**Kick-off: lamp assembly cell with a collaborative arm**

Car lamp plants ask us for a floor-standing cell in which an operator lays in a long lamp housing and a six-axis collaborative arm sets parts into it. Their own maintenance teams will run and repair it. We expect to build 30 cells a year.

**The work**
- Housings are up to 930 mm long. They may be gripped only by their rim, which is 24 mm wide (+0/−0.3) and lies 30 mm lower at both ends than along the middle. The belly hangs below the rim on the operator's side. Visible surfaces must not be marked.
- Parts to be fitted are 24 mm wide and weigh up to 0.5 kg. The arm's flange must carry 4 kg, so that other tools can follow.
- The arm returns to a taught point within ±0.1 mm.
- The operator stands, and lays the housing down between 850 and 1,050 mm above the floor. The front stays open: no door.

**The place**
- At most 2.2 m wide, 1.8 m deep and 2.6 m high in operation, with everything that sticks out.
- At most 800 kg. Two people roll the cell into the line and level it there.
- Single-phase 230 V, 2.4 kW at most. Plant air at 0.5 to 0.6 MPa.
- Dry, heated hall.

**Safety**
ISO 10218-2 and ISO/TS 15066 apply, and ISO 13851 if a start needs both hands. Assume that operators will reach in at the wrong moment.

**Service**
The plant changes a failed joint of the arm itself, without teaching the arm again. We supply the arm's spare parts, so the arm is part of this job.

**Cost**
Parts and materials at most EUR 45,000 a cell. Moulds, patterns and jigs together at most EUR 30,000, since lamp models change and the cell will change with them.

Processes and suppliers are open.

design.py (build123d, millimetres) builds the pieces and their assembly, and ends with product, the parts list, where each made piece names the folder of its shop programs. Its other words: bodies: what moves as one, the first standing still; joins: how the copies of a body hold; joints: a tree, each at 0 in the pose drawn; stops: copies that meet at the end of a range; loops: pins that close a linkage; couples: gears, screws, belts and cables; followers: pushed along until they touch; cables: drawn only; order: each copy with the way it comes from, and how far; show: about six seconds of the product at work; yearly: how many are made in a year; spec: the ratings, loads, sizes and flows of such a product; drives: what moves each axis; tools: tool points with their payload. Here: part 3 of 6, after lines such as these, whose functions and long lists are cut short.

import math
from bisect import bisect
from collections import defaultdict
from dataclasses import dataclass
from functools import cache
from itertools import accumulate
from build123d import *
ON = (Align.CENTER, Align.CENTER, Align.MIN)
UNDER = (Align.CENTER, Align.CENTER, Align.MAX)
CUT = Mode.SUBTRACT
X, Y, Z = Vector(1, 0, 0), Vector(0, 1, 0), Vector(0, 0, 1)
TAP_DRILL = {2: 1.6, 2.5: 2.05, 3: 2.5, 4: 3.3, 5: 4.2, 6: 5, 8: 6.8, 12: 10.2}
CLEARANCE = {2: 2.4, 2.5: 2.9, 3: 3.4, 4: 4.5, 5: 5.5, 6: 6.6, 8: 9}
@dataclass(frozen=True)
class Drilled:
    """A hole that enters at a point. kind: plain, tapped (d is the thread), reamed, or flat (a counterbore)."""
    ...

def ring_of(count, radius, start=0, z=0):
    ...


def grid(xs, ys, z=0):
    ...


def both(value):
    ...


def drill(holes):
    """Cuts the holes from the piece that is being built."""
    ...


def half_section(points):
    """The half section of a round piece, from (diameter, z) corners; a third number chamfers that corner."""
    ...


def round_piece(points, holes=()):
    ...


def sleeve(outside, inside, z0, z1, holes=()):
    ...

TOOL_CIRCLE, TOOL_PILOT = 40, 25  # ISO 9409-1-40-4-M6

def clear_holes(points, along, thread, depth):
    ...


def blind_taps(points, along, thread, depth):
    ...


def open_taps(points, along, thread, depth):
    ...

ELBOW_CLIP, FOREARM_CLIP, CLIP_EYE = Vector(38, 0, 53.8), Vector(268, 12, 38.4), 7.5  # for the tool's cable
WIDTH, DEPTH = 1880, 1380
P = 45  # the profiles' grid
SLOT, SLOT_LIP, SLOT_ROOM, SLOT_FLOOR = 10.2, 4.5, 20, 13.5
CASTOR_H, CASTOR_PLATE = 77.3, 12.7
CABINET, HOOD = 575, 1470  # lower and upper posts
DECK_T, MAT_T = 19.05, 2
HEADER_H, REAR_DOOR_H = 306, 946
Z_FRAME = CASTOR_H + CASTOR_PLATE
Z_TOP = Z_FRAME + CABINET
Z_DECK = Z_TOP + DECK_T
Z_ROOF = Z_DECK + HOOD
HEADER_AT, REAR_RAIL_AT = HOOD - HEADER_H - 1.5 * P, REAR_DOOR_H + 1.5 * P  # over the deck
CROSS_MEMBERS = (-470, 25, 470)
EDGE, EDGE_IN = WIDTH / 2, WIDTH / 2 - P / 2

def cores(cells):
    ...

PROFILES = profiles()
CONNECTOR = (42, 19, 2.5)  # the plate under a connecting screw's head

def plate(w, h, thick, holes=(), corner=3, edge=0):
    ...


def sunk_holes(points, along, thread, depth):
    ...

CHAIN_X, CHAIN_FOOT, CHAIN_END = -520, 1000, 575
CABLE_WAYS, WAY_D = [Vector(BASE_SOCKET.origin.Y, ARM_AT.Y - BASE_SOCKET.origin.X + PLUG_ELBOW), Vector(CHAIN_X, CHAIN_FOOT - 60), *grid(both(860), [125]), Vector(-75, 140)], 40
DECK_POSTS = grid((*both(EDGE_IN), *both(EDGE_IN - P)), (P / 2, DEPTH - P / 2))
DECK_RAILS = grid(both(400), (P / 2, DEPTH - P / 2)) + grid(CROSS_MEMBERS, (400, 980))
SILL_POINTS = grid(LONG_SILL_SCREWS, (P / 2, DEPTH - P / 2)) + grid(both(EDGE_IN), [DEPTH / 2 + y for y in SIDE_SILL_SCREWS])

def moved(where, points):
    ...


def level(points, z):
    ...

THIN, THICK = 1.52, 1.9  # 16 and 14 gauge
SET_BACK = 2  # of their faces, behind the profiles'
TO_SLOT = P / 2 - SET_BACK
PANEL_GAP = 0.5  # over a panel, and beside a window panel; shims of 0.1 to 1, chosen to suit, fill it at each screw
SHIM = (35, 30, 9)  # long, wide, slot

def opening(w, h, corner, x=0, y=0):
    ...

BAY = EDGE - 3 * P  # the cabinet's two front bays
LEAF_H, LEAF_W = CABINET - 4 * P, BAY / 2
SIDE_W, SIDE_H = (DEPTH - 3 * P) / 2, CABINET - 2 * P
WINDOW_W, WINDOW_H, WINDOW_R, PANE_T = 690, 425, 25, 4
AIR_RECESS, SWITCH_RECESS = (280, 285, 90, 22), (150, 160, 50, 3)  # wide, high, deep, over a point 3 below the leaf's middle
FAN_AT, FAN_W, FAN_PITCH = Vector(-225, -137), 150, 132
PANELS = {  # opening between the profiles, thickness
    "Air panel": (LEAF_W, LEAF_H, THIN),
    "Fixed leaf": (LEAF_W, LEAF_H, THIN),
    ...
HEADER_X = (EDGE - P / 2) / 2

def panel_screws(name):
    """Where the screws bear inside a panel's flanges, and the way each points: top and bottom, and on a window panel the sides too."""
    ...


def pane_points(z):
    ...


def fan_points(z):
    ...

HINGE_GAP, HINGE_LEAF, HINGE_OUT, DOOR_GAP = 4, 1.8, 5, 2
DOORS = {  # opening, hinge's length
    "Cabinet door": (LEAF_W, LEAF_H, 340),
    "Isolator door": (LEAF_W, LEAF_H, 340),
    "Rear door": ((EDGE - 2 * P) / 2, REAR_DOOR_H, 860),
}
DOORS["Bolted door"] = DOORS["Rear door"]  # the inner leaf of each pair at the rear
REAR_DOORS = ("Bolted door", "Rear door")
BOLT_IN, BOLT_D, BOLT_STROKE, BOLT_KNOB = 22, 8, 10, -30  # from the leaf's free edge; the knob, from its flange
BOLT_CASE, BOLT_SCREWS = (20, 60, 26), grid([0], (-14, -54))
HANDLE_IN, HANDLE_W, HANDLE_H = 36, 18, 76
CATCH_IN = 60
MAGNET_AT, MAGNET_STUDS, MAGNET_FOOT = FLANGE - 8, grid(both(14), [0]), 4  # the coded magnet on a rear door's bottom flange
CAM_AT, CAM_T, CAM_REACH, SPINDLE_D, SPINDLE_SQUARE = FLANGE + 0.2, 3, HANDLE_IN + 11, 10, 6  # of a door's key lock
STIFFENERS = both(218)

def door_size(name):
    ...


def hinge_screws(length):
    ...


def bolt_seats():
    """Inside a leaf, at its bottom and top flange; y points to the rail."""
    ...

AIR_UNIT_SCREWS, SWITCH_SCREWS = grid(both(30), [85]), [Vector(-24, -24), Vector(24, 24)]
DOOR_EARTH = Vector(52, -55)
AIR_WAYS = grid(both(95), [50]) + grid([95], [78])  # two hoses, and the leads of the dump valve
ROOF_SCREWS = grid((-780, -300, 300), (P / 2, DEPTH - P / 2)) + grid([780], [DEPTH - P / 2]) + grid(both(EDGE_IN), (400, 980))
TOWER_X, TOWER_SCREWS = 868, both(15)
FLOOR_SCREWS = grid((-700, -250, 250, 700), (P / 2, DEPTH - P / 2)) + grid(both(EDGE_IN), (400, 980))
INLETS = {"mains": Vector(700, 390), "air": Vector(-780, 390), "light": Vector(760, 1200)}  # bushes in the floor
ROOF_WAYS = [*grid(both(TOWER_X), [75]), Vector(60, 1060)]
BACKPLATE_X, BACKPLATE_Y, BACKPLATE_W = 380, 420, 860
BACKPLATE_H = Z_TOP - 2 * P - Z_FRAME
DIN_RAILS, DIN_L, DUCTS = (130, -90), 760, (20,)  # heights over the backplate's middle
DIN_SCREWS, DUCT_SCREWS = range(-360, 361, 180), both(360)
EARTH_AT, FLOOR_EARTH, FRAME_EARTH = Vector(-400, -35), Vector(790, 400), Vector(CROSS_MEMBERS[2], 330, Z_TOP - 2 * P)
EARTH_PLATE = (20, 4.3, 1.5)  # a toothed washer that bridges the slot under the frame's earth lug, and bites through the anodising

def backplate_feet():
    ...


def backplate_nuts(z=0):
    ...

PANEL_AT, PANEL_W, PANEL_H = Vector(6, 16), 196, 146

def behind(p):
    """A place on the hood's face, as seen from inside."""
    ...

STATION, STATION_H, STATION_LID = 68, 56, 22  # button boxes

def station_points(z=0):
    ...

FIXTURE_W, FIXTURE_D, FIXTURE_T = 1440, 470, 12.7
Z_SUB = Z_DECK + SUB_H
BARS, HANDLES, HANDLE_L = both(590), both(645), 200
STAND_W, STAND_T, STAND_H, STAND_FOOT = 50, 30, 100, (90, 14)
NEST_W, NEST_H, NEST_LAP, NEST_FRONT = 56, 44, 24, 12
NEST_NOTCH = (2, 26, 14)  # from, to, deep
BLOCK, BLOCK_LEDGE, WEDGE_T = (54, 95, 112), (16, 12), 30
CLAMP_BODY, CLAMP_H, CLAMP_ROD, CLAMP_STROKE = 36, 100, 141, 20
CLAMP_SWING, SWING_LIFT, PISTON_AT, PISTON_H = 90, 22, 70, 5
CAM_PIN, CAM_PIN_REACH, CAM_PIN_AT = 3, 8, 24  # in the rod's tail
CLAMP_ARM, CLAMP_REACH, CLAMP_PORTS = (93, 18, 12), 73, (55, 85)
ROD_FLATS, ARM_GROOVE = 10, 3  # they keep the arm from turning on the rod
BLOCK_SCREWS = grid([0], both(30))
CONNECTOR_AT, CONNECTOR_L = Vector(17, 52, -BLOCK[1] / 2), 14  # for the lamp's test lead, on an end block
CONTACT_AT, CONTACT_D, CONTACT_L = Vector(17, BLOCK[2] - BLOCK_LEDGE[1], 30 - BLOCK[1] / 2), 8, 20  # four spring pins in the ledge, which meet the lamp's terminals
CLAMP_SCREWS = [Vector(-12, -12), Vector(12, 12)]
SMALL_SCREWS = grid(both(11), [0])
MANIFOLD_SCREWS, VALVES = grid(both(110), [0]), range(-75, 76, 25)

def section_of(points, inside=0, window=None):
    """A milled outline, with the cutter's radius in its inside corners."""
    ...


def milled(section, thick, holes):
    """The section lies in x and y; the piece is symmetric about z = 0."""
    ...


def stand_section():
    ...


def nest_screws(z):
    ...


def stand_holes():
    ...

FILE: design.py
def make_stand():
    return milled(stand_section(), STAND_T, stand_holes())


def nest_section():
    """x runs to the back and y up from the stand's top front edge. The lamp's rim lies in the notch."""
    back, (x0, x1, deep) = STAND_T + 8, NEST_NOTCH
    return section_of([(-NEST_FRONT, -NEST_LAP), (0, -NEST_LAP), (0, 0), (back, 0), (back, NEST_H), (x1, NEST_H), (x1, NEST_H - deep), (x0, NEST_H - deep), (x0, NEST_H), (-NEST_FRONT, NEST_H)])


def nest_holes():
    return clear_holes([Vector(-NEST_FRONT, p.Y - STAND_H, p.X) for p in nest_screws(0)], X, 5, NEST_FRONT)


def make_nest():
    return milled(nest_section(), NEST_W, nest_holes())


def end_block_section():
    """The lamp's end rests on the ledge, which looks toward +x."""
    (w, _, h), (ledge, deep) = BLOCK, BLOCK_LEDGE
    return section_of([(-w / 2, 0), (w / 2, 0), (w / 2, h - deep), (w / 2 - ledge, h - deep), (w / 2 - ledge, h), (-w / 2, h)])


def end_block_holes():
    lead_ways = [Drilled(CONTACT_AT, -Y, CONTACT_D, CONTACT_AT.Y - CONNECTOR_AT.Y + 5, through=False), Drilled(CONNECTOR_AT, Z, TAP_DRILL[8], CONTACT_AT.Z - CONNECTOR_AT.Z, through=False)]
    return blind_taps([Z * p.Y for p in BLOCK_SCREWS], Y, 6, 15) + lead_ways + blind_taps([CONNECTOR_AT], Z, 8, 19)


def make_end_block():
    return milled(end_block_section(), BLOCK[1], end_block_holes())


def wedge_section():
    return section_of([(-26, 0), (26, 0), (26, 50), (12, 50), (-26, 20)])


def wedge_holes():
    return blind_taps(SMALL_SCREWS, Y, 6, 14)


def make_wedge():
    return milled(wedge_section(), WEDGE_T, wedge_holes())


def clamp_arm_section():
    length, wide, _ = CLAMP_ARM
    return opening(length, wide, 4, length / 2 - 11)


def clamp_arm_holes():
    t = CLAMP_ARM[2]
    return clear_holes([Z * t / 2], -Z, 6, t) + open_taps([Vector(CLAMP_REACH, 0, t / 2)], -Z, 6, t)


def make_clamp_arm():
    _, wide, t = CLAMP_ARM
    with BuildPart() as piece:
        extrude(clamp_arm_section(), t / 2, both=True)
        with Locations(Z * -t / 2):
            Box(ROD_FLATS + 0.1, wide, ARM_GROOVE, align=ON, mode=CUT)
        drill(clamp_arm_holes())
    return piece.part


def make_clamp_spindle():
    """z = 0 is its rubber tip."""
    return round_piece([(0, 0), (10, 0, 1), (10, 7), (6, 7), (6, 28, 0.6), (0, 28)])


def clamp_cylinder_holes():
    return open_taps(CLAMP_SCREWS, Z, 6, 13)


def make_clamp_cylinder():
    """Swing clamp cylinder, bore 20, with grooves for its switches and two push-in fittings.
    A cam track in its foot leads the rod straight through the clamping stroke; above that it winds a quarter turn."""
    with BuildPart() as piece:
        extrude(opening(CLAMP_BODY, CLAMP_BODY, 4), CLAMP_H)
        with Locations(*grid(both(6), both(CLAMP_BODY / 2))):
            Box(3, 5, CLAMP_H, align=ON, mode=CUT)
        with Locations(*[(-CLAMP_BODY / 2, 0, z) for z in CLAMP_PORTS]):
            Cylinder(5, 16, rotation=(0, 90, 0))
        with Locations(Z * (PISTON_AT - CLAMP_STROKE)):
            Cylinder(10.03, PISTON_H + CLAMP_STROKE + SWING_LIFT, align=ON, mode=CUT)
        with Locations(Z * 1.5):
            Cylinder(6.15, CLAMP_H, align=ON, mode=CUT)
            Box(CAM_PIN_REACH + 0.6, CAM_PIN + 0.4, CAM_PIN_AT, align=(Align.MIN, Align.CENTER, Align.MIN), mode=CUT)
        twist, z = CLAMP_SWING / SWING_LIFT, CAM_PIN_AT - 1.5
        start = Pos(0, 0, z) * Rot(0, 0, -1.5 * twist) * opening(5, 4.4, 0.3, CAM_PIN_REACH - 1.7).face()
        add(Solid.extrude_linear_with_rotation(start, Z * z, Z * (SWING_LIFT + 3.5), twist * (SWING_LIFT + 3.5)), mode=CUT)
        drill(clamp_cylinder_holes())
    return piece.part


def make_clamp_piston():
    """The rod turns in it."""
    return sleeve(20, 8.06, PISTON_AT, PISTON_AT + PISTON_H)


def clamp_rod_holes():
    return open_taps([Z * CLAMP_ROD], -Z, 6, 13)


def make_clamp_rod():
    tail, low, high = CAM_PIN_AT - 2, PISTON_AT - 0.03, PISTON_AT + PISTON_H + 0.03
    with BuildPart() as piece:
        revolve(half_section([(0, tail), (12, tail), (12, low), (8, low), (8, high), (12, high), (12, CLAMP_ROD), (0, CLAMP_ROD)]), Axis.Z)
        with Locations(Z * CAM_PIN_AT):
            Cylinder(CAM_PIN / 2, CAM_PIN_REACH, rotation=(0, 90, 0), align=ON)
        with Locations(*grid(both(ROD_FLATS / 2 + 1), [0], CLAMP_ROD)):
            Box(2, 12, ARM_GROOVE + 1, align=UNDER, mode=CUT)
        drill(clamp_rod_holes())
    return piece.part


def bow_handle_holes():
    return open_taps(grid([0], both(HANDLE_L / 2)), Z, 6, 13)


def make_bow_handle():
    with BuildPart() as piece:
        with BuildLine(Plane.YZ) as path:
            FilletPolyline((-HANDLE_L / 2, 0), (-HANDLE_L / 2, 66), (HANDLE_L / 2, 66), (HANDLE_L / 2, 0), radius=16)
        with BuildSketch():
            with Locations((0, -HANDLE_L / 2)):
                Circle(5)
        sweep(path=path.line)
        drill(bow_handle_holes())
    return piece.part


def part_sensor_holes():
    return open_taps(SMALL_SCREWS, Z, 6, 13)


def make_part_sensor():
    with BuildPart() as piece:
        extrude(opening(36, 24, 3), 57)
        with Locations(*grid(both(8), [0], 57)):
            Cylinder(5, 1, align=UNDER, mode=CUT)
        drill(part_sensor_holes())
    return piece.part


def make_manifold():
    with BuildPart() as piece:
        extrude(opening(240, 56, 2), 20)
        with Locations(*grid(VALVES, [0], 20)):
            Box(22, 52, 26, align=ON)
        with Locations(*grid(VALVES, [28], 10)):
            Cylinder(5, 14, rotation=(90, 0, 0))
        drill(clear_holes(MANIFOLD_SCREWS, Z, 6, 20))
    return piece.part


CHAIN_W, CHAIN_T, CHAIN_PITCH, CHAIN_COUNT = 56, 24, 42, 16
CHAIN_KINK, CHAIN_PLAY = 36, 2  # degrees by which a link folds, and goes further each way


def chain_kinks(travel):
    """The angle at each pivot; the bend rolls back half as far as the shuttle goes in."""
    turns = [min(max(CHAIN_KINK * (k - travel / 2 / CHAIN_PITCH), 0), 180) for k in range(CHAIN_COUNT)]
    return [turn - last for last, turn in zip([0, *turns], turns)]


CHAIN_TURNS = list(accumulate(chain_kinks(0)))
CHAIN_PINS = list(accumulate([Vector(CHAIN_X, CHAIN_FOOT + 24, Z_DECK + MAT_T + CHAIN_T / 2), *((Y * CHAIN_PITCH).rotate(Axis.X, turn) for turn in CHAIN_TURNS)]))
CHAIN_LINKS = [Pos(pin) * Rot(turn, 0, 0) for pin, turn in zip(CHAIN_PINS, CHAIN_TURNS)]
CHAIN_LOW, CHAIN_HIGH = CHAIN_PINS[0].Z, CHAIN_PINS[-1].Z  # the middles of its two runs
CHAIN_POST = CHAIN_HIGH - CHAIN_T / 2 - Z_SUB - FIXTURE_T


def chain_cheeks(y0, y1, outer):
    """Adds a pair of cheeks whose ends are round about y0 and y1: the outer pair with eyes at y0, or the inner pair with pivots at y1."""
    with BuildSketch() as cheek:
        SlotCenterPoint(((y0 + y1) / 2, 0), (y1, 0), CHAIN_T)
        if outer:
            with Locations((y0, 0)):
                Circle(3.65, mode=CUT)
    for side in (-1, 1):
        face = Plane.YZ.offset(side * (CHAIN_W / 2 - (2.9 if outer else 6)))
        extrude(face * cheek.sketch, 2.9, X * side)
        if not outer:
            add(Solid.make_cylinder(3.5, 5.8, Plane(face.origin + Y * y1, z_dir=X * side)))


def make_chain_link():
    """Its eyes lie on the x axis; it folds toward +z."""
    with BuildPart() as piece:
        chain_cheeks(0, CHAIN_PITCH - CHAIN_T - 0.5, outer=True)
        chain_cheeks(CHAIN_T + 0.5, CHAIN_PITCH, outer=False)
        with Locations(Y * CHAIN_PITCH / 2):
            Box(CHAIN_W, CHAIN_PITCH - CHAIN_T - 1, CHAIN_T)
            Box(CHAIN_W - 12, CHAIN_PITCH, CHAIN_T - 6, mode=CUT)
    return piece.part


def make_cable_chain(moving):
    """The bracket on the mat, or the one on the shuttle's post, lying as a link would there."""
    reach, floor = (CHAIN_PINS[-1].Y - CHAIN_END, 1) if moving else (CHAIN_FOOT - CHAIN_PINS[0].Y, -1)
    with BuildPart() as piece:
        chain_cheeks(*sorted((0, reach - floor * CHAIN_T / 2)), outer=moving)
        with Locations((0, reach - floor * 9, floor * (CHAIN_T / 2 - 1.5))):
            Box(CHAIN_W - 6.2 * (not moving), 15, 3)
        drill(clear_holes([Vector(0, reach - floor * 12, floor * CHAIN_T / 2)], Z * -floor, 5, 3))
    return piece.part


TOOL_PLATE, TOOL_REACH = (152, 50, 8), 96
GRIPPER, JAW, JAW_AT, JAW_STROKE = (46, 34, 30), (12, 22), 14, 7  # inside
FINGER_H, FINGER_FOOT, FINGER_BLADE = 26, 4, (5, 8)
FINGER_PAD_T = 1  # rubber on each blade; the pads open to 36 and close to 22, across the 24 wide parts of up to 0.5 kg that the rear nests hold
PINION_R, RACK = 4, 3.9
PINION_TURN = math.degrees(JAW_STROKE / PINION_R)
GRIPPER_SCREWS = grid(both(15), [0])


def tool_plate_section():
    return opening(*TOOL_PLATE[:2], 10, TOOL_PLATE[0] / 2 - TOOL_PLATE[1] / 2)


def tool_plate_holes():
    t = TOOL_PLATE[2]
    dowel = Drilled(Vector(TOOL_CIRCLE / 2, 0, -t / 2), Z, 5.98, t, "reamed")
    return sunk_holes(ring_of(4, TOOL_CIRCLE / 2, 45, t / 2), -Z, 6, t) + clear_holes([p + Vector(TOOL_REACH, 0, -t / 2) for p in GRIPPER_SCREWS], Z, 4, t) + [dowel]


def make_tool_plate():
    return milled(tool_plate_section(), TOOL_PLATE[2], tool_plate_holes())


def gripper_holes():
    return open_taps(GRIPPER_SCREWS, Z, 4, 10)


def make_gripper_body():
    """z runs away from the tool plate. The jaws run in a T-slot, with their racks and the pinion under it."""
    w, d, h = GRIPPER
    with BuildPart() as piece:
        extrude(opening(w, d, 3), h)
        with Locations(Z * (h - 7)):
            Box(2 * JAW_AT + JAW[0], JAW[1] + 4.1, 4.1, align=ON, mode=CUT)
            Box(2 * JAW_AT + JAW[0], JAW[1] + 0.1, 7, align=ON, mode=CUT)
            Box(2 * JAW_AT + JAW[0], 2 * (PINION_R + RACK) + 0.4, 5.1, align=UNDER, mode=CUT)
            Cylinder(2.03, 18, align=UNDER, mode=CUT)
            Box(2 * (JAW_AT - JAW_STROKE) - JAW[0], JAW[1] + 4.1, 4.1, align=ON)
        drill(gripper_holes())
    return piece.part


def make_gripper_motor():
    with BuildPart() as piece:
        extrude(opening(28, GRIPPER[1], 3, -GRIPPER[0] / 2 - 14), 38)
        with Locations((-GRIPPER[0] / 2 - 28, 0, 24)):
            Cylinder(5, 16, rotation=(0, 90, 0))
    return piece.part


def jaw_holes():
    return open_taps(grid([0], both(6), GRIPPER[2] + 2), -Z, 3, 7)


def make_gripper_jaw():
    with BuildPart() as piece:
        with Locations(Z * (GRIPPER[2] - 6.95)):
            Box(JAW[0], JAW[1] + 4, 4, align=ON)
            Box(*JAW, 8.95, align=ON)
        with Locations((JAW[0] / 2, PINION_R + 0.1, GRIPPER[2] - 8)):
            Box(30, RACK, RACK, align=(Align.MAX, Align.MIN, Align.MAX))
            Box(JAW[0], RACK, 2, align=(Align.MAX, Align.MIN, Align.MIN))
        drill(jaw_holes())
    return piece.part


def make_gripper_pinion():
    top = GRIPPER[2] - 7.05
    return round_piece([(0, top - 17), (4, top - 17), (4, top - 5), (2 * PINION_R, top - 5), (2 * PINION_R, top), (0, top)])


def finger_section():
    """The gripping face looks toward -x; y runs away from the jaw."""
    face, back = FINGER_BLADE
    return section_of([(-6, 0), (back, 0), (back, FINGER_H - 4), (back - 2, FINGER_H), (face, FINGER_H), (face, FINGER_FOOT), (-6, FINGER_FOOT)])


def finger_holes():
    return clear_holes([Z * z for z in both(6)], Y, 3, FINGER_FOOT)


def make_finger():
    return milled(finger_section(), JAW[1], finger_holes())


def make_finger_pad():
    """It is bonded to the blade, and stands on the finger's foot."""
    return plate(FINGER_H - FINGER_FOOT, JAW[1], FINGER_PAD_T, corner=1)


# ---------------------------------------------------------------- bought controls, lamps and air parts
# Most stand on z = 0, the face that they are screwed to.


def block(w, h, deep, corner=2, holes=()):
    return plate(w, h, deep, holes, corner)


def sunk_seats(points, deep, foot, thread=5, head=0):
    """Holes through a housing, with room for the screws' heads down to its foot."""
    return clear_holes(points, Z, thread, deep) + [Drilled(p + Z * deep, -Z, head or 2.2 * thread, deep - foot, "flat") for p in points]


DIN_UNITS = {  # rail, place along it, width, height, depth
    "Terminal block": (1, 300, 60, 60, 48),
    "Breaker": (1, 225, 36, 85, 72),
    "Supply 24 V": (1, 150, 63, 125, 113),
    "Supply 48 V": (1, 20, 170, 125, 150),
    "Arm controller": (1, -220, 200, 130, 150),
    "Contactor": (0, 60, 45, 80, 90),
    "Fuse holder": (0, 192, 108, 80, 66),
    "Shuttle driver": (0, 280, 50, 100, 110),
    "Safety relay": (0, -70, 90, 100, 115),
    "PLC": (0, -230, 150, 100, 75),
}


def make_din_rail():
    """EN 60715, 35 x 7.5."""
    half = [(13.5, 0), (13.5, 6.5), (17.5, 6.5), (17.5, 7.5), (12.5, 7.5), (12.5, 1)]
    with BuildPart() as piece:
        with BuildSketch(Plane.YZ):
            Polygon(*half, *[(-y, z) for y, z in half[::-1]], align=None)
        extrude(amount=DIN_L / 2, both=True)
        drill(clear_holes(grid(DIN_SCREWS, [0]), Z, 4, 1))
    return piece.part


def make_din_unit(name):
    """A housing that clips over the rail's lips, with a row of terminals above and below."""
    _, _, w, h, deep = DIN_UNITS[name]
    ways = max(int(w // 12), 2)
    with BuildPart() as piece:
        with Locations(Z * 4):
            Box(w, h, deep - 4, align=ON)
            Box(w, 34.2, 3.5, align=ON, mode=CUT)
        with Locations(Z * 6.5):
            Box(w, 35, 1, align=ON, mode=CUT)
        with Locations(*grid([0], both(h / 2), deep)):
            Box(w, 28, 16, align=UNDER, mode=CUT)
        with Locations(*grid([(k - (ways - 1) / 2) * w / ways for k in range(ways)], both(h / 2 - 7), deep - 16)):
            Box(5, 5, 6, align=UNDER, mode=CUT)
    return piece.part


def make_wire_duct():
    with BuildPart() as piece:
        Box(DIN_L, 40, 50, align=ON)
        with Locations(Z * 2):
            Box(DIN_L, 36, 50, align=ON, mode=CUT)
        with Locations(*grid(range(-340, 341, 20), [0], 10)):
            Box(12, 40, 40, align=ON, mode=CUT)
        drill(clear_holes(grid(DUCT_SCREWS, [0]), Z, 4, 2))
    return piece.part


def make_touchscreen():
    """z runs into the hood."""
    with BuildPart() as piece:
        extrude(opening(PANEL_W, PANEL_H, 5), -6)
        extrude(opening(PANEL_W - 12.2, PANEL_H - 12.2, 1), 30)
        with Locations(*grid(both(50), [0], THIN)):
            Box(12, PANEL_H - 11.2, 4, align=ON)
        with Locations(Z * -6):
            Box(154, 88, 1.5, align=ON, mode=CUT)
        with Locations(*grid([0], both(54), -6)):
            Box(PANEL_W, 1.5, 1, mode=CUT)
    return piece.part


def make_touchscreen_glass():
    with BuildPart() as piece:
        with Locations(Z * -5.5):
            Box(154, 88, 1, align=ON)
    return piece.part


def make_button(selector=False):
    """22 mm operator with its contact block; z runs into the hood."""
    with BuildPart() as piece:
        revolve(half_section([(0, -12), (23, -12, 1.5), (23, -9), (29, -9, 1.5), (29, -1), (22, -1), (22, 14), (19, 14), (19, 38), (0, 38)]), Axis.Z)
        if selector:
            with Locations(Z * -12):
                Box(7, 24, 10, rotation=(0, 0, 30), align=UNDER)
    return piece.part


def make_legend_plate():
    with BuildPart() as piece:
        extrude(opening(30, 46, 2, 0, 9), -1)
        drill([Drilled(Z * -1, Z, 22.3, 1)])
    return piece.part


def make_service_socket():
    with BuildPart() as piece:
        extrude(opening(26, 30, 2), -6)
        Cylinder(11, 16, align=ON)
        with Locations(Z * -6):
            Box(12.5, 5, 10, mode=CUT)
    return piece.part


def make_key_switch():
    """z runs into the box."""
    with BuildPart() as piece:
        extrude(opening(28, 34, 4), -5)
        revolve(half_section([(0, 0), (22, 0), (22, 14), (19, 14), (19, 38), (0, 38)]), Axis.Z)
        with Locations(Z * -5):
            Cylinder(7, 2, mode=CUT)
            Box(2, 8, 16, mode=CUT)
    return piece.part


def make_lock_nut(thread, across, sides):
    with BuildPart() as piece:
        with BuildSketch():
            RegularPolygon(across / 2, sides, major_radius=False)
            Circle(thread / 2, mode=CUT)
        extrude(amount=5)
    return piece.part


def station_holes():
    return open_taps(station_points(), Z, 4, 9)


def make_station_base():
    return block(STATION, STATION, STATION_H - STATION_LID, 6, station_holes())


def make_station_lid():
    with BuildPart() as piece:
        extrude(opening(STATION, STATION, 6), STATION_LID)
        fillet(piece.edges().group_by(Axis.Z)[-1], 3)
    return piece.part


def make_mushroom():
    return round_piece([(0, 0), (29, 0), (29, 9), (20, 9), (20, 15), (40, 15), (40, 23), (30, 28), (0, 30)])


LAMP_D, LAMP_H, LAMP_BASE, LAMP_RING = 50, 49, 42, 5


def make_tower_base():
    """With the vents of its buzzer."""
    with BuildPart() as piece:
        revolve(half_section([(0, -10), (12, -10, 1), (12, 0), (30, 0), (LAMP_D, 8), (LAMP_D, LAMP_BASE), (0, LAMP_BASE)]), Axis.Z)
        with Locations(Z * 12), PolarLocations(LAMP_D / 2, 6):
            Box(6, 15, 3, mode=CUT)
    return piece.part


def make_tower_lamp():
    return round_piece([(0, 0), (LAMP_D, 0, 0.5), (LAMP_D, LAMP_H - LAMP_RING, 0.5), (0, LAMP_H - LAMP_RING)])


def make_tower_ring():
    """The bayonet coupling between two lamps."""
    return round_piece([(0, 0), (LAMP_D + 1, 0, 0.5), (LAMP_D + 1, LAMP_RING, 0.5), (0, LAMP_RING)])


def make_tower_cap():
    return round_piece([(0, 0), (LAMP_D + 1, 0, 0.5), (LAMP_D + 1, 12, 4), (0, 12)])


TOWER_PIVOT, TOWER_NECK = 31, 72


def tower_foot_holes():
    return open_taps([Vector(-TOWER_NECK, 0, TOWER_PIVOT)], X, 12, 13)


def make_tower_foot():
    """Folding foot, locked lying by the screw through its round knuckle."""
    across, wide = 40, 28
    with BuildPart() as piece:
        extrude(opening(44, 40, 5), 4)
        with BuildSketch(Plane.XZ):
            Rectangle(across, TOWER_PIVOT, align=(Align.CENTER, Align.MIN))
            with Locations((0, TOWER_PIVOT)):
                Circle(across / 2)
        extrude(amount=wide / 2, both=True)
        with Locations((-TOWER_NECK, 0, TOWER_PIVOT)):
            Cylinder(13, TOWER_NECK, rotation=(0, 90, 0), align=ON)
        with Locations(Z * TOWER_PIVOT):
            Cylinder(5, wide + 5, rotation=(90, 0, 0))
        with BuildSketch(Plane.XZ.offset(wide / 2)), Locations((0, TOWER_PIVOT)):
            RegularPolygon(2, 6, major_radius=False)
        extrude(amount=3, mode=CUT)
        drill(tower_foot_holes() + sunk_seats(grid(TOWER_SCREWS, [0]), 60, 4, head=12))
    return piece.part


SOUNDER, Z_SOUNDER, Z_READER = (56, 180, 52), 2064, 1892
SOUNDER_SCREWS, READER_SCREWS = grid([0], both(60)), grid([0], both(38))


def sounder_holes():
    return open_taps([Vector(0, SOUNDER[1] / 2, SOUNDER[2] / 2 + 1)], -Y, 12, 13)


def make_sounder():
    """Two sound caps on its face, and vents in its side."""
    with BuildPart() as piece:
        extrude(opening(*SOUNDER[:2], 5), SOUNDER[2])
        with Locations(*grid([0], (-12, 36), SOUNDER[2])):
            Cone(17, 13, 6, align=ON)
        with Locations(*grid([SOUNDER[0] / 2], range(-70, 71, 10), SOUNDER[2] / 2)):
            Box(4, 4, 34, mode=CUT)
        drill(sounder_holes() + sunk_seats(SOUNDER_SCREWS, SOUNDER[2], 4))
    return piece.part


def make_code_reader():
    """On a clamp and rod, looking down into the opening."""
    with BuildPart() as piece:
        extrude(opening(42, 104, 4), 36)
        with Locations((0, -22, 24)):
            Cylinder(9, 165, rotation=(0, 90, 0), align=ON)
        with Locations((75, 12, 34)):
            Box(52, 56, 46)
        with Locations((140, 4, 34)):
            Box(34, 72, 40)
            with Locations(Y * -40):
                Cylinder(13, 14, rotation=(90, 0, 0))
        drill(sunk_seats(READER_SCREWS, 36, 4))
    return piece.part


CURTAIN_L, Z_CURTAIN = 660, 1255  # a hand can pass under and over the beams: the two-hand start and the safe limits of the stop circuit guard it there
CURTAIN_SCREWS = both(CURTAIN_L / 2 + 24)


def make_light_curtain():
    with BuildPart() as piece:
        extrude(opening(30, CURTAIN_L, 1), 30)
        with Locations(Z * 30):
            Box(12, CURTAIN_L, 2, align=UNDER, mode=CUT)
    return piece.part


def make_curtain_lens():
    with BuildPart() as piece:
        with Locations(Z * 30):
            Box(12, CURTAIN_L, 2, align=UNDER)
    return piece.part


def make_curtain_end():
    with BuildPart() as piece:
        extrude(opening(32, 12, 1, 0, 6), 31)
        extrude(opening(28, 36, 3, 0, 18), 4)
        drill(clear_holes([Y * 24], Z, 5, 4))
    return piece.part


SCANNER_X, SOCKET_X, HOLDER_SCREWS = 596, 836, grid(both(28), [0])


def make_scanner_holder():
    with BuildPart() as piece:
        extrude(opening(104, 92, 4, 0, -8), 62)
        extrude(Pos(0, 0, 4) * opening(94, 92, 3, 0, 18), 54, mode=CUT)
        drill(sunk_seats(HOLDER_SCREWS, 62, 4))
    return piece.part


def make_scanner():
    """Its head is clipped to the holder's side, and its grip points down and out."""
    with BuildPart() as piece:
        with Locations((84, 4, 44)):
            head = Box(64, 52, 76)
        fillet(head.edges(), 12)
        with Locations(Plane((84, -4, 66), z_dir=(-0.45, -0.35, 0.82))):
            Cone(19, 16, 112, align=ON)
    return piece.part


def make_socket_block():
    return block(24, 24, 14, 4, sunk_seats([Vector()], 14, 4))


def make_clipboard():
    return plate(286, 218, 3, clear_holes([Y * 98], Z, 5, 3), corner=6)


def make_clipboard_clip():
    """The jaw, and the wire bail that opens it."""
    with BuildPart() as piece:
        with BuildSketch(Plane.YZ):
            Polygon((72, 3), (88, 3), (88, 14), (82, 14), align=None)
        extrude(amount=95, both=True)
        with BuildLine(Plane.XY.offset(10)) as bail:
            FilletPolyline((-90, 86), (-90, 122), (90, 122), (90, 86), radius=8)
        with BuildSketch(Plane(bail.line @ 0, z_dir=bail.line % 0)):
            Circle(2)
        sweep(path=bail.line)
    return piece.part

def make_air_unit():
    """Shut-off valve, filter-regulator and dump valve on one bracket; y is up."""
    with BuildPart() as piece:
        extrude(opening(84, 36, 3, 0, 80), 3)
        with Locations((0, 50, 3)):
            Box(150, 40, 50, align=ON)
        with Locations((-22, 30, 30)):
            Cylinder(20, 105, rotation=(90, 0, 0), align=ON)
        with Locations((42, 30, 30)):
            Cylinder(17, 120, rotation=(90, 0, 0), align=ON)
        with Locations((0, 70, 30)):
            Cylinder(15, 36, rotation=(-90, 0, 0), align=ON)
        with Locations((-22, 50, 53)):
            Cylinder(21, 16, align=ON)
        drill(clear_holes(AIR_UNIT_SCREWS, Z, 4, 3))
    return piece.part


def make_isolator():
    with BuildPart() as piece:
        extrude(opening(72, 72, 4), 6)
        extrude(opening(37, 37, 3), -56)
        drill(sunk_seats(SWITCH_SCREWS, 6, 3, 4))
    return piece.part


def make_isolator_knob():
    with BuildPart() as piece:
        with Locations(Z * 6):
            Cylinder(27, 14, align=ON)
            Box(12, 52, 30, align=ON)
    return piece.part


def make_filter_fan():
    with BuildPart() as piece:
        extrude(opening(FAN_W, FAN_W, 5), -10)
        extrude(opening(119, 119, 8), 40)
        with Locations(*grid([0], range(-50, 51, 10), -10)):
            Box(112, 5, 10, mode=CUT)
        with Locations(Z * -6):
            Cylinder(56, 46, align=ON, mode=CUT)
        with Locations(Z * 20):
            Cylinder(20, 20, align=ON)
            Box(116, 6, 4, align=ON)
            Box(6, 116, 4, align=ON)
        drill([Drilled(p - FAN_AT, Z, CLEARANCE[4], 10) for p in fan_points(-10)])
    return piece.part


LIGHT_SCREWS = grid([0], both(290))


def make_chamber_light():
    return block(40, 620, 26, 4, sunk_seats(LIGHT_SCREWS, 26, 4))


IO_BLOCKS, IO_SCREWS, IO_PORTS = (-528, -350), grid(both(42), [0]), (-39, -13, 13, 39)


def make_io_block():
    with BuildPart() as piece:
        extrude(opening(112, 42, 4, 0, 5), 24)
        with Locations(*grid(IO_PORTS, [24], 12)):
            Cylinder(7, 20, rotation=(90, 0, 0))
        drill(sunk_seats(IO_SCREWS, 24, 4))
    return piece.part


def make_bush(hole, wall):
    """Snap-in cable bush: its collar stands on z = 0, and its barb catches behind the wall."""
    barb = [(hole, -wall), (hole + 1.4, -wall), (hole - 1, -wall - 3), (hole - 5, -wall - 3)]
    return round_piece([(hole - 5, 8), (hole + 1, 8), (hole + 5, 2), (hole + 5, 0), (hole, 0), *barb])


def make_cord_gland():
    """M20 x 1.5; its shoulder is z = 0."""
    with BuildPart() as piece:
        revolve(half_section([(10.1, 10), (20, 10, 0.8), (20, 0), (23, 0), (23, -26, 4), (10.1, -26)]), Axis.Z)
        with BuildSketch():
            RegularPolygon(12, 6, major_radius=False)
            Circle(10, mode=CUT)
        extrude(amount=-16)
    return piece.part


def make_earth_lug():
    with BuildPart() as piece:
        with BuildSketch():
            with Locations((-5, 0)):
                SlotOverall(18, 8)
            Circle(2.15, mode=CUT)
        extrude(amount=0.8)
        with Locations((-10, 0, 2.5)):
            Cylinder(2.2, 8, rotation=(0, 90, 0))
    return piece.part


def make_test_connector():
    return round_piece([(0, -16), (8, -16, 0.8), (8, 0), (16, 0), (16, CONNECTOR_L, 2), (0, CONNECTOR_L)])


def make_lamp_contact():
    """A ribbed plug with four spring pins; z = 0 is the ledge."""
    with BuildPart() as piece:
        revolve(half_section([(0, -CONTACT_L), (CONTACT_D + 0.04, -CONTACT_L, 0.5), (CONTACT_D + 0.04, 0), (0, 0)]), Axis.Z)
        with Locations(*ring_of(4, 2.2, 45)):
            Cylinder(0.7, 2.5, align=ON)
    return piece.part


PLUG_D, COUPLING_D = 52, 22


def make_mains_plug():
    """IEC 60309, 16 A; the cord enters at z = 0."""
    return round_piece([(0, 0), (24, 0), (30, 22), (PLUG_D, 40), (PLUG_D, 90, 2), (43.5, 90), (43.5, 126), (38, 126), (38, 92), (0, 92)])


def make_air_coupling():
    return round_piece([(4, 0), (12, 0), (12, 14), (COUPLING_D, 14, 1), (COUPLING_D, 50, 1), (12, 50), (12, 30), (4, 30)])


def make_cable_clip():
    """The cable snaps in from above."""
    with BuildPart() as piece:
        Cylinder(5.5, 13, align=ON)
        with Locations(Z * CLIP_EYE):
            Cylinder(3.6, 12, rotation=(0, 90, 0), mode=CUT)
            Box(12, 5, 6, align=ON, mode=CUT)
        drill(sunk_seats([Vector()], 13, 2, 3, 6))
    return piece.part


# ---------------------------------------------------------------- where each copy goes, and in what order

PLACES, BODIES, JOINS, FASTENERS = defaultdict(list), defaultdict(list), [], {}
WORLD = Location()


def frame(origin, z_dir, x_dir=None):
    return Plane(origin=Vector(origin), x_dir=x_dir, z_dir=z_dir).location


def point(where, p):
    return (where * Pos(Vector(p))).position


def heading(where, way):
    return point(where, way) - where.position


def listed(v):
    return [round(c, 5) for c in Vector(v)]


def place(piece, where, body="cell"):
    """Adds a copy of a piece, and gives its name."""
    PLACES[piece].append(where)
    BODIES[body].append(f"{piece}-{len(PLACES[piece])}")
    return BODIES[body][-1]


def put(copies, way=Z, travel=60, **more):
    return [{"put": [copies] if isinstance(copies, str) else copies, "from": listed(way), "travel": travel, **more}]


def group(name, steps, way, travel):
    return [{"group": name, "steps": steps}] + put("@" + name, way, travel)


def put_along(copy, *moves):
    """moves: from its place outward."""
    return [{"put": [copy], "path": [listed(move) for move in moves]}]


def join(kind, *pairs):
    JOINS.extend([a, b, kind] for a, b in pairs)


def screws(standard, d, length, where, points, way, body="cell", sunk=0, aside=None):
    """One step that drives screws at the points, all pointing one way. sunk: how deep their heads lie; aside: the way to them under a flange."""
    name = f"{ {'ISO4762': 'Cap', 'ISO7380': 'Button', 'ISO10642': 'Sunk'}[standard]} screw M{d}x{length}"
    FASTENERS[name] = f"{standard} M{d}x{length}"
    out = -heading(where, way)
    copies = [place(name, frame(point(where, p), out), body) for p in points]
    return [{"put": copies, "path": [listed(out * (length + 2)), listed(heading(where, aside))]}] if aside else put(copies, out, length + 2 + sunk)


def hammer_nuts(thread, points, out, slot):
    """Drops a nut into a slot at each point, and turns it."""
    turn = lambda p: {"at": listed(p), "axis": listed(out), "angle": 90}
    return [step for p in points for step in put(place(f"Hammer nut M{thread}", frame(p, out, out.cross(slot))), out, 12, turn=turn(p))]


def on_slots(copies, where, points, slot, grip, travel=40):
    """Nuts, then what stands on a profile's face at z = 0 of where, then its M5 screws."""
    out = heading(where, Z)
    nuts = hammer_nuts(5, moved(where, points), out, slot)
    return nuts + put(copies, out, travel) + screws("ISO7380", 5, 12 if grip < 3 else 16, where, [p + Z * grip for p in points], -Z, sunk=travel)


def bushes(size, sheet, where, points):
    copies = [place(f"Cable bush {size}", where * Pos(p)) for p in points]
    join("snap", *[(copy, sheet) for copy in copies])
    return put(copies, heading(where, Z), 30)


def seated(piece, where, points, way=Z, body="cell"):
    """Copies at the points, with their z axis along way."""
    return [place(piece, frame(point(where, p), heading(where, way)), body) for p in points]


def clinched(piece, sheet, where, points, way, body="cell"):
    """Self-clinching nuts or studs that stand out of a sheet along way; a stud goes in from behind."""
    copies = seated(piece, where, points, way, body)
    join("press", *[(copy, sheet) for copy in copies])
    return put(copies, heading(where, -way if piece.startswith("Stud") else way), 15)


def earth_lug(name, where, body="cell"):
    """A lug on bare metal, under a lock washer; its lead leaves toward -x."""
    SPOTS[name], out = where, heading(where, Z)
    return put(place("Earth lug", where, body), out, 15) + put(place("Earth lock washer", where * Pos(0, 0, 0.8), body), out, 15)


def earth_stud(name, sheet, where, body="cell"):
    steps = clinched("Stud M4x12", sheet, where, [Z * -THICK], Z, body) + earth_lug(name, where, body)
    return steps + put(seated("Nut M4", where, [Z * 1.3], Z, body), heading(where, Z), 15)


def rail(name, start, along, wide, way, travel, later=None):
    """A rail with a connector plate and screw at each core: these slide into the slots of its neighbours, which are upright unless the rail comes from the side.
    later: a list that takes the steps of these connectors, where a mullion must first slide past the rail's end."""
    cells, length, _ = PROFILES[name]
    where, slot, steps = frame(start, along, wide), Z if way == along else way, []
    copy = place(name, where)
    for z, inward in ((0, 1), (length, -1)):
        ends = grid(cores(cells), [0], z)
        steps += put([place("Connector plate", frame(p, along * inward, slot)) for p in moved(where, ends)], along * -inward, 10)
        steps += screws("ISO7380", 8, 20, where, [p - Z * inward * (SLOT_LIP + CONNECTOR[2]) for p in ends], Z * inward)
    if later is None:
        return group(copy.lower(), put(copy) + steps, way, travel)
    later += steps
    return put(copy, way, travel)


def strips(name, copy, faces):
    """Slot strips on a profile. faces: way out in the profile's own frame, place across, and from, to if not all along."""
    cells, length, _ = PROFILES[name]
    where, steps = PLACES[name][copy - 1], []
    for out, across, *span in faces:
        z0, z1 = span or (0, length)
        seat = out * (P * cells if out.X else P) / 2 + (X * across if out.Y else Vector()) + Z * z0
        strip = place(f"Slot strip {z1 - z0:.0f}", where * frame(seat, Z, out.cross(Z)))
        join("snap", (strip, f"{name}-{copy}"))
        steps += put(strip, heading(where, out), 10)
    return steps


def strips_facing(name, out, spans=None):
    """Strips in all slots of that name's copies that look one way; out(origin) gives it, or None."""
    steps = []
    for k, where in enumerate(PLACES[name], 1):
        if way := out(where.position):
            local = Vector([round(c) for c in heading(where.inverse(), way)])
            for across in cores(PROFILES[name][0]) if local.Y else (0,):
                cuts = (spans or {}).get((k, across), [()])
                steps += strips(name, k, [(local, across, *span) for span in cuts])
    return steps


def cabinet_frame():
    left, near, far, ends = 2 * P - EDGE, P / 2, DEPTH - P / 2, []
    mullion = lambda y: rail("Cabinet mullion", (0, y, Z_FRAME + 2 * P), Z, X, X, EDGE)
    beam = lambda name, y, z: rail(name, (left, y, z), X, Z, X, WIDTH, ends)
    steps = beam("Cabinet foot rail", near, Z_FRAME + P) + mullion(near) + beam("Cabinet top rail", near, Z_TOP - P)
    for x in CROSS_MEMBERS:
        steps += rail("Cross member", (x, P, Z_TOP - P), Y, Z, X, EDGE - x)
    steps += beam("Cabinet top rail", far, Z_TOP - P) + mullion(far) + beam("Cabinet foot rail", far, Z_FRAME + P) + ends
    steps += put([place("Cabinet post", frame((side * (EDGE - P), y, Z_FRAME), Z, X * side)) for side in (-1, 1) for y in (near, far)], Z, CABINET + 10)
    for x in both(EDGE_IN):
        ends = []
        side = rail("Cabinet side rail", (x, P, Z_FRAME + P / 2), Y, Z, Z, 50, ends) + rail("Cabinet side mullion", (x, DEPTH / 2, Z_FRAME + P), Z, X, Y, DEPTH / 2)
        side += rail("Cabinet side rail", (x, P, Z_TOP - P / 2), Y, Z, Y, DEPTH, ends) + ends
        steps += group(f"cabinet side {x:+.0f}", side, Z, CABINET + 10)
    return steps


def cabinet_floor():
    under, near, far = lambda points: level(points, Z_FRAME), P / 2, DEPTH - P / 2
    steps = hammer_nuts(5, under(FLOOR_SCREWS[:8]), -Z, X) + hammer_nuts(5, under(FLOOR_SCREWS[8:]), -Z, Y)
    mains = Pos(INLETS["mains"] + Z * Z_FRAME)
    floor = put(place("Floor", Pos(0, 0, Z_FRAME - THICK))) + clinched("Clinch nut M4", "Floor-1", WORLD, level(backplate_feet(), Z_FRAME - THICK), -Z)
    floor += earth_stud("floor earth", "Floor-1", Pos(FLOOR_EARTH + Z * Z_FRAME))
    floor += put(place("Cord gland", mains * Pos(0, 0, -THICK)), -Z, 20) + put(place("Gland nut", mains), Z, 12)
    steps += group("floor", floor, -Z, 30) + screws("ISO7380", 5, 12, WORLD, level(FLOOR_SCREWS, Z_FRAME - THICK), Z)
    steps += bushes(20, "Floor-1", WORLD, under([INLETS["air"], INLETS["light"]]))
    steps += screws("ISO7380", 4, 6, WORLD, level(backplate_feet(), Z_FRAME + THICK), -Z, aside=Y * 100)
    for p in grid((P - EDGE, 0, EDGE - P), (near, far), CASTOR_H):
        bolts = [p + X * x for x in cores(2)]
        steps += hammer_nuts(8, under(bolts), -Z, X) if p.X == 0 else []
        steps += put(place("Castor plate", Pos(p)), -Z, 20) + screws("ISO10642", 8, 25, WORLD, bolts, Z)
        castor = Pos(p.X, p.Y, 0) * Rot(0, 0, 110 if p.X < 0 else -30 if p.Y == near else -10)
        steps += put([place(f"Castor {part}", castor) for part in ("body", "wheel", "pad", "thumbwheel")], -Z, 20)
    return steps


def facing(centre, out):
    """The frame of a panel whose opening has that middle: z inward, y up."""
    return frame(Vector(centre) - out * SET_BACK, -out, out.cross(Z))


def panel(name, centre, out, fitted=None, piece=None):
    where, (_, _, t), steps = facing(centre, out) * Pos(0, -PANEL_GAP / 2), PANELS[name], []
    copy = place(piece or name, where)
    for p, way in panel_screws(name):
        steps += hammer_nuts(5, [point(where, p + way * (t + PANEL_GAP * (way != -Y)))], -heading(where, way), heading(where, X if way.Y else Y))
    steps += group(copy.lower(), put(copy) + fitted(copy, where), out, 160) if fitted else put(copy, out, 50)
    steps += put([place("Shim", where * frame(p + way * t, way, Z)) for p, way in panel_screws(name) if way != -Y], -out, SHIM[0] + 5)
    for way in both(Y) + both(X):
        if points := [p for p, w in panel_screws(name) if w == way]:
            steps += screws("ISO7380", 5, 12, where, points, way, aside=Z * 80)
    return steps


def door(name, centre, out, flip=False, fitted=None):
    """A door with its hinge, handle and catch, and a key lock or two bolts; at the rear the catch is a safety switch. Its joints go into DOOR_JOINTS."""
    (bay, high, length), (w, h), rear, bolted = DOORS[name], door_size(name), name in REAR_DOORS, name == "Bolted door"
    opening_frame = facing(centre, out) * Rot(0, 0, 180 * flip)
    where, pin = opening_frame * Pos(HINGE_GAP + (w - bay) / 2, 0), opening_frame * Pos((HINGE_GAP - bay) / 2, 0, -HINGE_OUT)
    number = sum(len(PLACES[kind]) for kind in DOORS) + 1
    body, lock, pull = f"door {number}", f"lock {number}", where * Pos(w / 2 - HANDLE_IN, 0)
    leaf, handle = place(name, where, body), [place("Door handle", pull, body)] if bolted else [place("Door lock", pull, body), place("Lock spindle", pull, lock)]
    fixed, moving = place(f"Hinge {length} fixed leaf", pin), place(f"Hinge {length} moving leaf", pin, body)
    join("weld", (moving, leaf))  # spot welds
    join("snap", (handle[0], leaf))
    built = put(leaf) + put([fixed, moving], -heading(where, X), 20) + (fitted(leaf, where, body) if fitted else []) + put(handle, out, 50)
    if rear:
        sill = frame(point(where, (w / 2 - CATCH_IN, (h / 2 - THIN) * (1 if flip else -1), MAGNET_AT)), Z, X)
        built += clinched("Stud M4x12", leaf, sill, level(MAGNET_STUDS, -THIN), Z, body) + put(place("Door magnet", sill, body), Z, 15) + put(seated("Nut M4", sill, level(MAGNET_STUDS, MAGNET_FOOT), Z, body), Z, 10)
    seat = frame(level([point(where, (w / 2 - CATCH_IN, 0, TO_SLOT))], centre[2] - high / 2)[0], Z, Z.cross(out))
    catch = place("Door switch" if rear else "Door catch", seat)
    steps = hammer_nuts(5, [seat.position], Z, X) + put(catch, Z, 20) + screws("ISO10642", 5, 12, seat, [Z * 1.5], -Z)
    bolts = grid([HINGE_LEAF - HINGE_GAP / 2], hinge_screws(length), HINGE_OUT + TO_SLOT)
    steps += hammer_nuts(5, moved(pin, [p - X * HINGE_LEAF for p in bolts]), heading(pin, X), Z)
    steps += group(body, built, out, 160) + screws("ISO10642", 5, 12, pin, bolts, -X, aside=X * 50 + Z * 80)
    released = {f"{body} bolt {k}": BOLT_STROKE for k in (1, 2)} if bolted else {lock: 90}
    DOOR_JOINTS.append({"name": body, "type": "hinge", "on": "cell", "moves": body, "at": listed(pin.position), "axis": listed(heading(pin, Y)), "range": [0, 90], "holds_by": [catch, leaf], "after": released})
    STOPS.extend([{"joint": body, "at": 0, "between": [leaf, catch]}, {"joint": body, "at": 90, "between": [moving, fixed]}])
    if bolted:
        for bolt, seat in zip(released, bolt_seats()):
            steps += door_bolt(bolt, body, where * seat.location)
    else:
        steps += put_along(place("Lock cam", pull, lock), out * -30, heading(pull, X) * -100, Z * (HOOD if rear else CABINET)) + screws("ISO7380", 4, 8, pull, [Z * (CAM_AT + CAM_T)], -Z, lock, aside=Z * 100)
        DOOR_JOINTS.append({"name": lock, "type": "hinge", "on": body, "moves": lock, "at": listed(point(pull, Z * 20)), "axis": listed(-out), "range": [0, 90], "holds_by": handle[::-1]})
        STOPS.extend({"joint": lock, "at": end, "between": handle[::-1]} for end in (0, 90))
    return steps


def door_bolt(name, body, where):
    """A spring bolt, screwed on from outside once its leaf hangs."""
    unit, back = [place("Bolt pin", where, name), place("Bolt case", where, body)], -heading(where, Y)
    DOOR_JOINTS.append({"name": name, "type": "slide", "on": body, "moves": name, "at": listed(point(where, (0, BOLT_KNOB, TO_SLOT - THIN))), "axis": listed(back), "range": [0, BOLT_STROKE], "holds_by": unit})
    STOPS.extend({"joint": name, "at": end, "between": unit} for end in (0, BOLT_STROKE))
    way_in = [listed(move) for move in (back * 80, heading(where, Z) * 80, Z * HOOD)]
    return [{"put": unit, "path": way_in}] + screws("ISO7380", 4, 8, where, level(BOLT_SCREWS, -THIN), Z, body)


DOOR_JOINTS, STOPS, SPOTS = [], [], {}


def recess(piece, leaf, where, size, body):
    """A box welded behind an opening: its step, and the frame of its back wall, looking out."""
    back = where * Pos(0, size[3] - 3, THIN + size[2]) * Rot(0, 180, 0)
    copy = place(piece, back, body)
    join("weld", (copy, leaf))  # stitch welds
    return put(copy, heading(where, Z), 20), back * Pos(0, 0, THICK)


def air_panel(leaf, where):
    steps, wall = recess("Air recess", leaf, where, AIR_RECESS, "cell")
    SPOTS["air"] = wall
    steps += clinched("Clinch nut M4", "Air recess-1", wall, level(AIR_UNIT_SCREWS, -THICK), -Z)
    return steps + bushes(14, "Air recess-1", wall, AIR_WAYS) + put(place("Air unit", wall), heading(wall, Z), 100) + screws("ISO7380", 4, 8, wall, level(AIR_UNIT_SCREWS, 3), -Z)


def isolator(leaf, where, body):
    steps, wall = recess("Isolator recess", leaf, where, SWITCH_RECESS, body)
    SPOTS["isolator"] = wall
    steps += clinched("Clinch nut M4", "Isolator recess-1", wall, level(SWITCH_SCREWS, -THICK), -Z, body)
    steps += earth_stud("door earth", "Isolator recess-1", wall * Pos(DOOR_EARTH - Z * THICK) * Rot(0, 180, 0), body)
    return steps + put([place("Isolator", wall, body), place("Isolator knob", wall, body)], heading(wall, Z), 110) + screws("ISO7380", 4, 8, wall, level(SWITCH_SCREWS, 3), -Z, body)


def stiffeners(leaf, where, body):
    copies = [place("Stiffener", where * Pos(0, y, THIN), body) for y in STIFFENERS]
    join("weld", *[(copy, leaf) for copy in copies])  # spot welds
    return put(copies, heading(where, Z), 40)


def fan(leaf, where):
    SPOTS["fan"] = where * Pos(FAN_AT)
    return clinched("Clinch nut M4", leaf, where, fan_points(THICK), Z) + put(place("Filter fan", SPOTS["fan"]), -heading(where, Z), 50) + screws("ISO7380", 4, 16, where, fan_points(-10), Z)


def window(leaf, where):
    inward, top = heading(where, Z), THICK + PANE_T
    steps = clinched("Stud M4x12", leaf, where, pane_points(0), Z) + put(place("Pane", where * Pos(0, 0, THICK)), inward, 40)
    return steps + put(seated("Washer M4", where, pane_points(top)), inward, 10) + put(seated("Nut M4", where, pane_points(top + 0.8)), inward, 10)


def controls():
    """The backplate behind the right bay, with its rails and what clips on them."""
    where = frame((BACKPLATE_X, BACKPLATE_Y, Z_FRAME + BACKPLATE_H / 2), Y, -X)
    face = SPOTS["backplate"] = where * Rot(0, 180, 0)
    built = put(place("Backplate", where)) + clinched("Clinch nut M4", "Backplate-1", where, backplate_nuts(THICK), Z)
    rails = [place("DIN rail", face * Pos(0, y)) for y in DIN_RAILS]
    built += put(rails + [place("Wire duct", face * Pos(0, DUCTS[0]))], -Y, 20) + screws("ISO7380", 4, 6, face, grid(DIN_SCREWS, DIN_RAILS, 1) + grid(DUCT_SCREWS, DUCTS, 2), -Z)
    units = [(name, row, x) for name, (row, x, *_) in DIN_UNITS.items()]
    for name, row, x in sorted(units + [("Contactor", 0, 110)], key=lambda unit: unit[2]):
        copy = place(name, face * Pos(x, DIN_RAILS[row]))
        join("snap", (copy, rails[row]))
        built += put(copy, -Y, 20)
    hangers = grid(CROSS_MEMBERS[1:], [BACKPLATE_Y + TO_SLOT], Z_FRAME + BACKPLATE_H)
    built += earth_stud("plate earth", "Backplate-1", face * Pos(behind(EARTH_AT)))
    earth = frame(FRAME_EARTH - Z * EARTH_PLATE[2], -Z, -X)
    steps = hammer_nuts(4, [FRAME_EARTH], -Z, Y) + put(place("Earthing washer", frame(FRAME_EARTH, -Z)), -Z, 15) + earth_lug("frame earth", earth) + screws("ISO7380", 4, 12, earth, [Z * 1.3], -Z)
    return steps + hammer_nuts(5, hangers, -Z, Y) + group("controls", built, -Z, BACKPLATE_H + 20) + screws("ISO7380", 5, 12, WORLD, [p - Z * THICK for p in hangers], Z, aside=Y * 100)


def cabinet_panels():
    z, near, far = Z_FRAME + CABINET / 2, P + LEAF_W / 2, P + 1.5 * LEAF_W
    steps = panel("Air panel", (-far, 0, z), -Y, air_panel) + panel("Fixed leaf", (near, 0, z), -Y)
    steps += door("Cabinet door", (-near, 0, z), -Y) + door("Isolator door", (far, 0, z), -Y, fitted=isolator)
    for side in (-1, 1):
        steps += panel("Cabinet side panel", (side * EDGE, P + SIDE_W / 2, z), X * side) + panel("Cabinet back panel", (side * (P + BAY / 2), DEPTH, z), Y)
    return steps + panel("Cabinet side panel", (-EDGE, DEPTH - P - SIDE_W / 2, z), -X) + panel("Fan panel", (EDGE, DEPTH - P - SIDE_W / 2, z), X, fan)


def deck():
    steps = hammer_nuts(8, level(DECK_RAILS[:4], Z_TOP), Z, X) + hammer_nuts(8, level(DECK_RAILS[4:], Z_TOP), Z, Y)
    steps += put(place("Deck", Pos(0, 0, Z_TOP))) + screws("ISO10642", 8, 30, WORLD, level(DECK_POSTS + DECK_RAILS, Z_DECK), -Z)
    join("glue", ("Mat-1", "Deck-1"), ("Edge strip-1", "Deck-1"))
    steps += bushes(WAY_D, "Deck-1", WORLD, level(CABLE_WAYS, Z_DECK))
    return steps + put(place("Mat", Pos(0, 0, Z_DECK))) + put(place("Edge strip", frame((0, 0, Z_TOP + DECK_T / 2), -Y, X)), -Y, 10)


def hood_frame():
    near, far, left, up, rear_ends, header_ends = P / 2, DEPTH - P / 2, P - EDGE, HOOD + 10, [], []
    long = lambda name, y, z, later=None, way=Z, travel=up: rail(name, (left, y, Z_DECK + z), X, Z, way, travel, later)
    sides = lambda name, z: [step for x in both(EDGE_IN) for step in rail(name, (x, 2 * P, Z_DECK + z), Y, Z, Z, up)]
    posts = lambda name, y: put([place(name, frame((x, y, Z_DECK), Z, Y)) for x in both(EDGE_IN)], Z, P + 10)
    steps = long("Long sill rail", near, P / 2) + posts("Front post", P) + sides("Side sill rail", P / 2) + posts("Rear post", DEPTH - P)
    rear = long("Long sill rail", far, P / 2, rear_ends) + rail("Rear mullion", (0, far, Z_DECK + P), Z, X, X, EDGE + P) + long("Long sill rail", far, REAR_RAIL_AT, rear_ends, X, WIDTH)
    steps += group("rear frame", rear + rear_ends, Z, up) + strips("Rear mullion", 1, [(-Y, x) for x in cores(2)])
    for p in level(SILL_POINTS, Z_DECK + P - SLOT_FLOOR):
        steps += screws("ISO4762", 6, 45, WORLD, [p], -Z, sunk=SLOT_FLOOR)
    steps += sides("Side rail", HOOD / 2)
    header = long("Long rail", near, HEADER_AT, header_ends) + rail("Header mullion", (0, near, Z_DECK + HEADER_AT + P / 2), Z, X, X, EDGE) + long("Long rail", near, HOOD - P / 2, header_ends, X, WIDTH)
    header += rail("Cabinet side rail", (0, P, Z_ROOF - P / 2), Y, Z, X, EDGE) + long("Long rail", far, HOOD - P / 2, header_ends, X, WIDTH)
    return steps + group("header frame", header + header_ends, Z, HEADER_H + 3 * P) + sides("Side rail", HOOD - P / 2)


def chamber_fittings():
    light = frame((0, DEPTH / 2, Z_ROOF - P), -Z, X)
    steps = on_slots(place("Chamber light", light), light, LIGHT_SCREWS, Y, 4)
    for x in IO_BLOCKS:
        where = frame((x, DEPTH - P, Z_DECK + P / 2), -Y, X)
        steps += on_slots(place("IO block", where), where, IO_SCREWS, X, 4)
    return steps


def hood_panels():
    steps, z_header = [], Z_ROOF - P - HEADER_H / 2
    for side in (-1, 1):
        for z in (HOOD / 4 + P / 4, 3 * HOOD / 4 - P / 4):
            steps += panel("Window panel", (side * EDGE, DEPTH / 2, Z_DECK + z), X * side, window)
        for k, name in enumerate(REAR_DOORS):
            x = side * (P + (k + 0.5) * DOORS[name][0])
            steps += door(name, (x, DEPTH, Z_DECK + P + REAR_DOOR_H / 2), Y, (side > 0) == bool(k), stiffeners)
    steps += panel("Header panel", (-HEADER_X, 0, z_header), -Y) + panel("Header panel", (HEADER_X, 0, z_header), -Y, piece="Screen panel")
    steps += panel("Rear header panel", (0, DEPTH, Z_ROOF - P - PANELS["Rear header panel"][1] / 2), Y)
    top = level(ROOF_SCREWS, Z_ROOF)
    steps += hammer_nuts(5, top[:-4] + grid([TOWER_X + x for x in TOWER_SCREWS], [P / 2], Z_ROOF), Z, X) + hammer_nuts(5, top[-4:], Z, Y)
    steps += put(place("Roof", Pos(0, 0, Z_ROOF))) + screws("ISO7380", 5, 12, WORLD, level(ROOF_SCREWS, Z_ROOF + THIN), -Z)
    return steps + bushes(14, "Roof-1", WORLD, level(ROOF_WAYS, Z_ROOF + THIN))
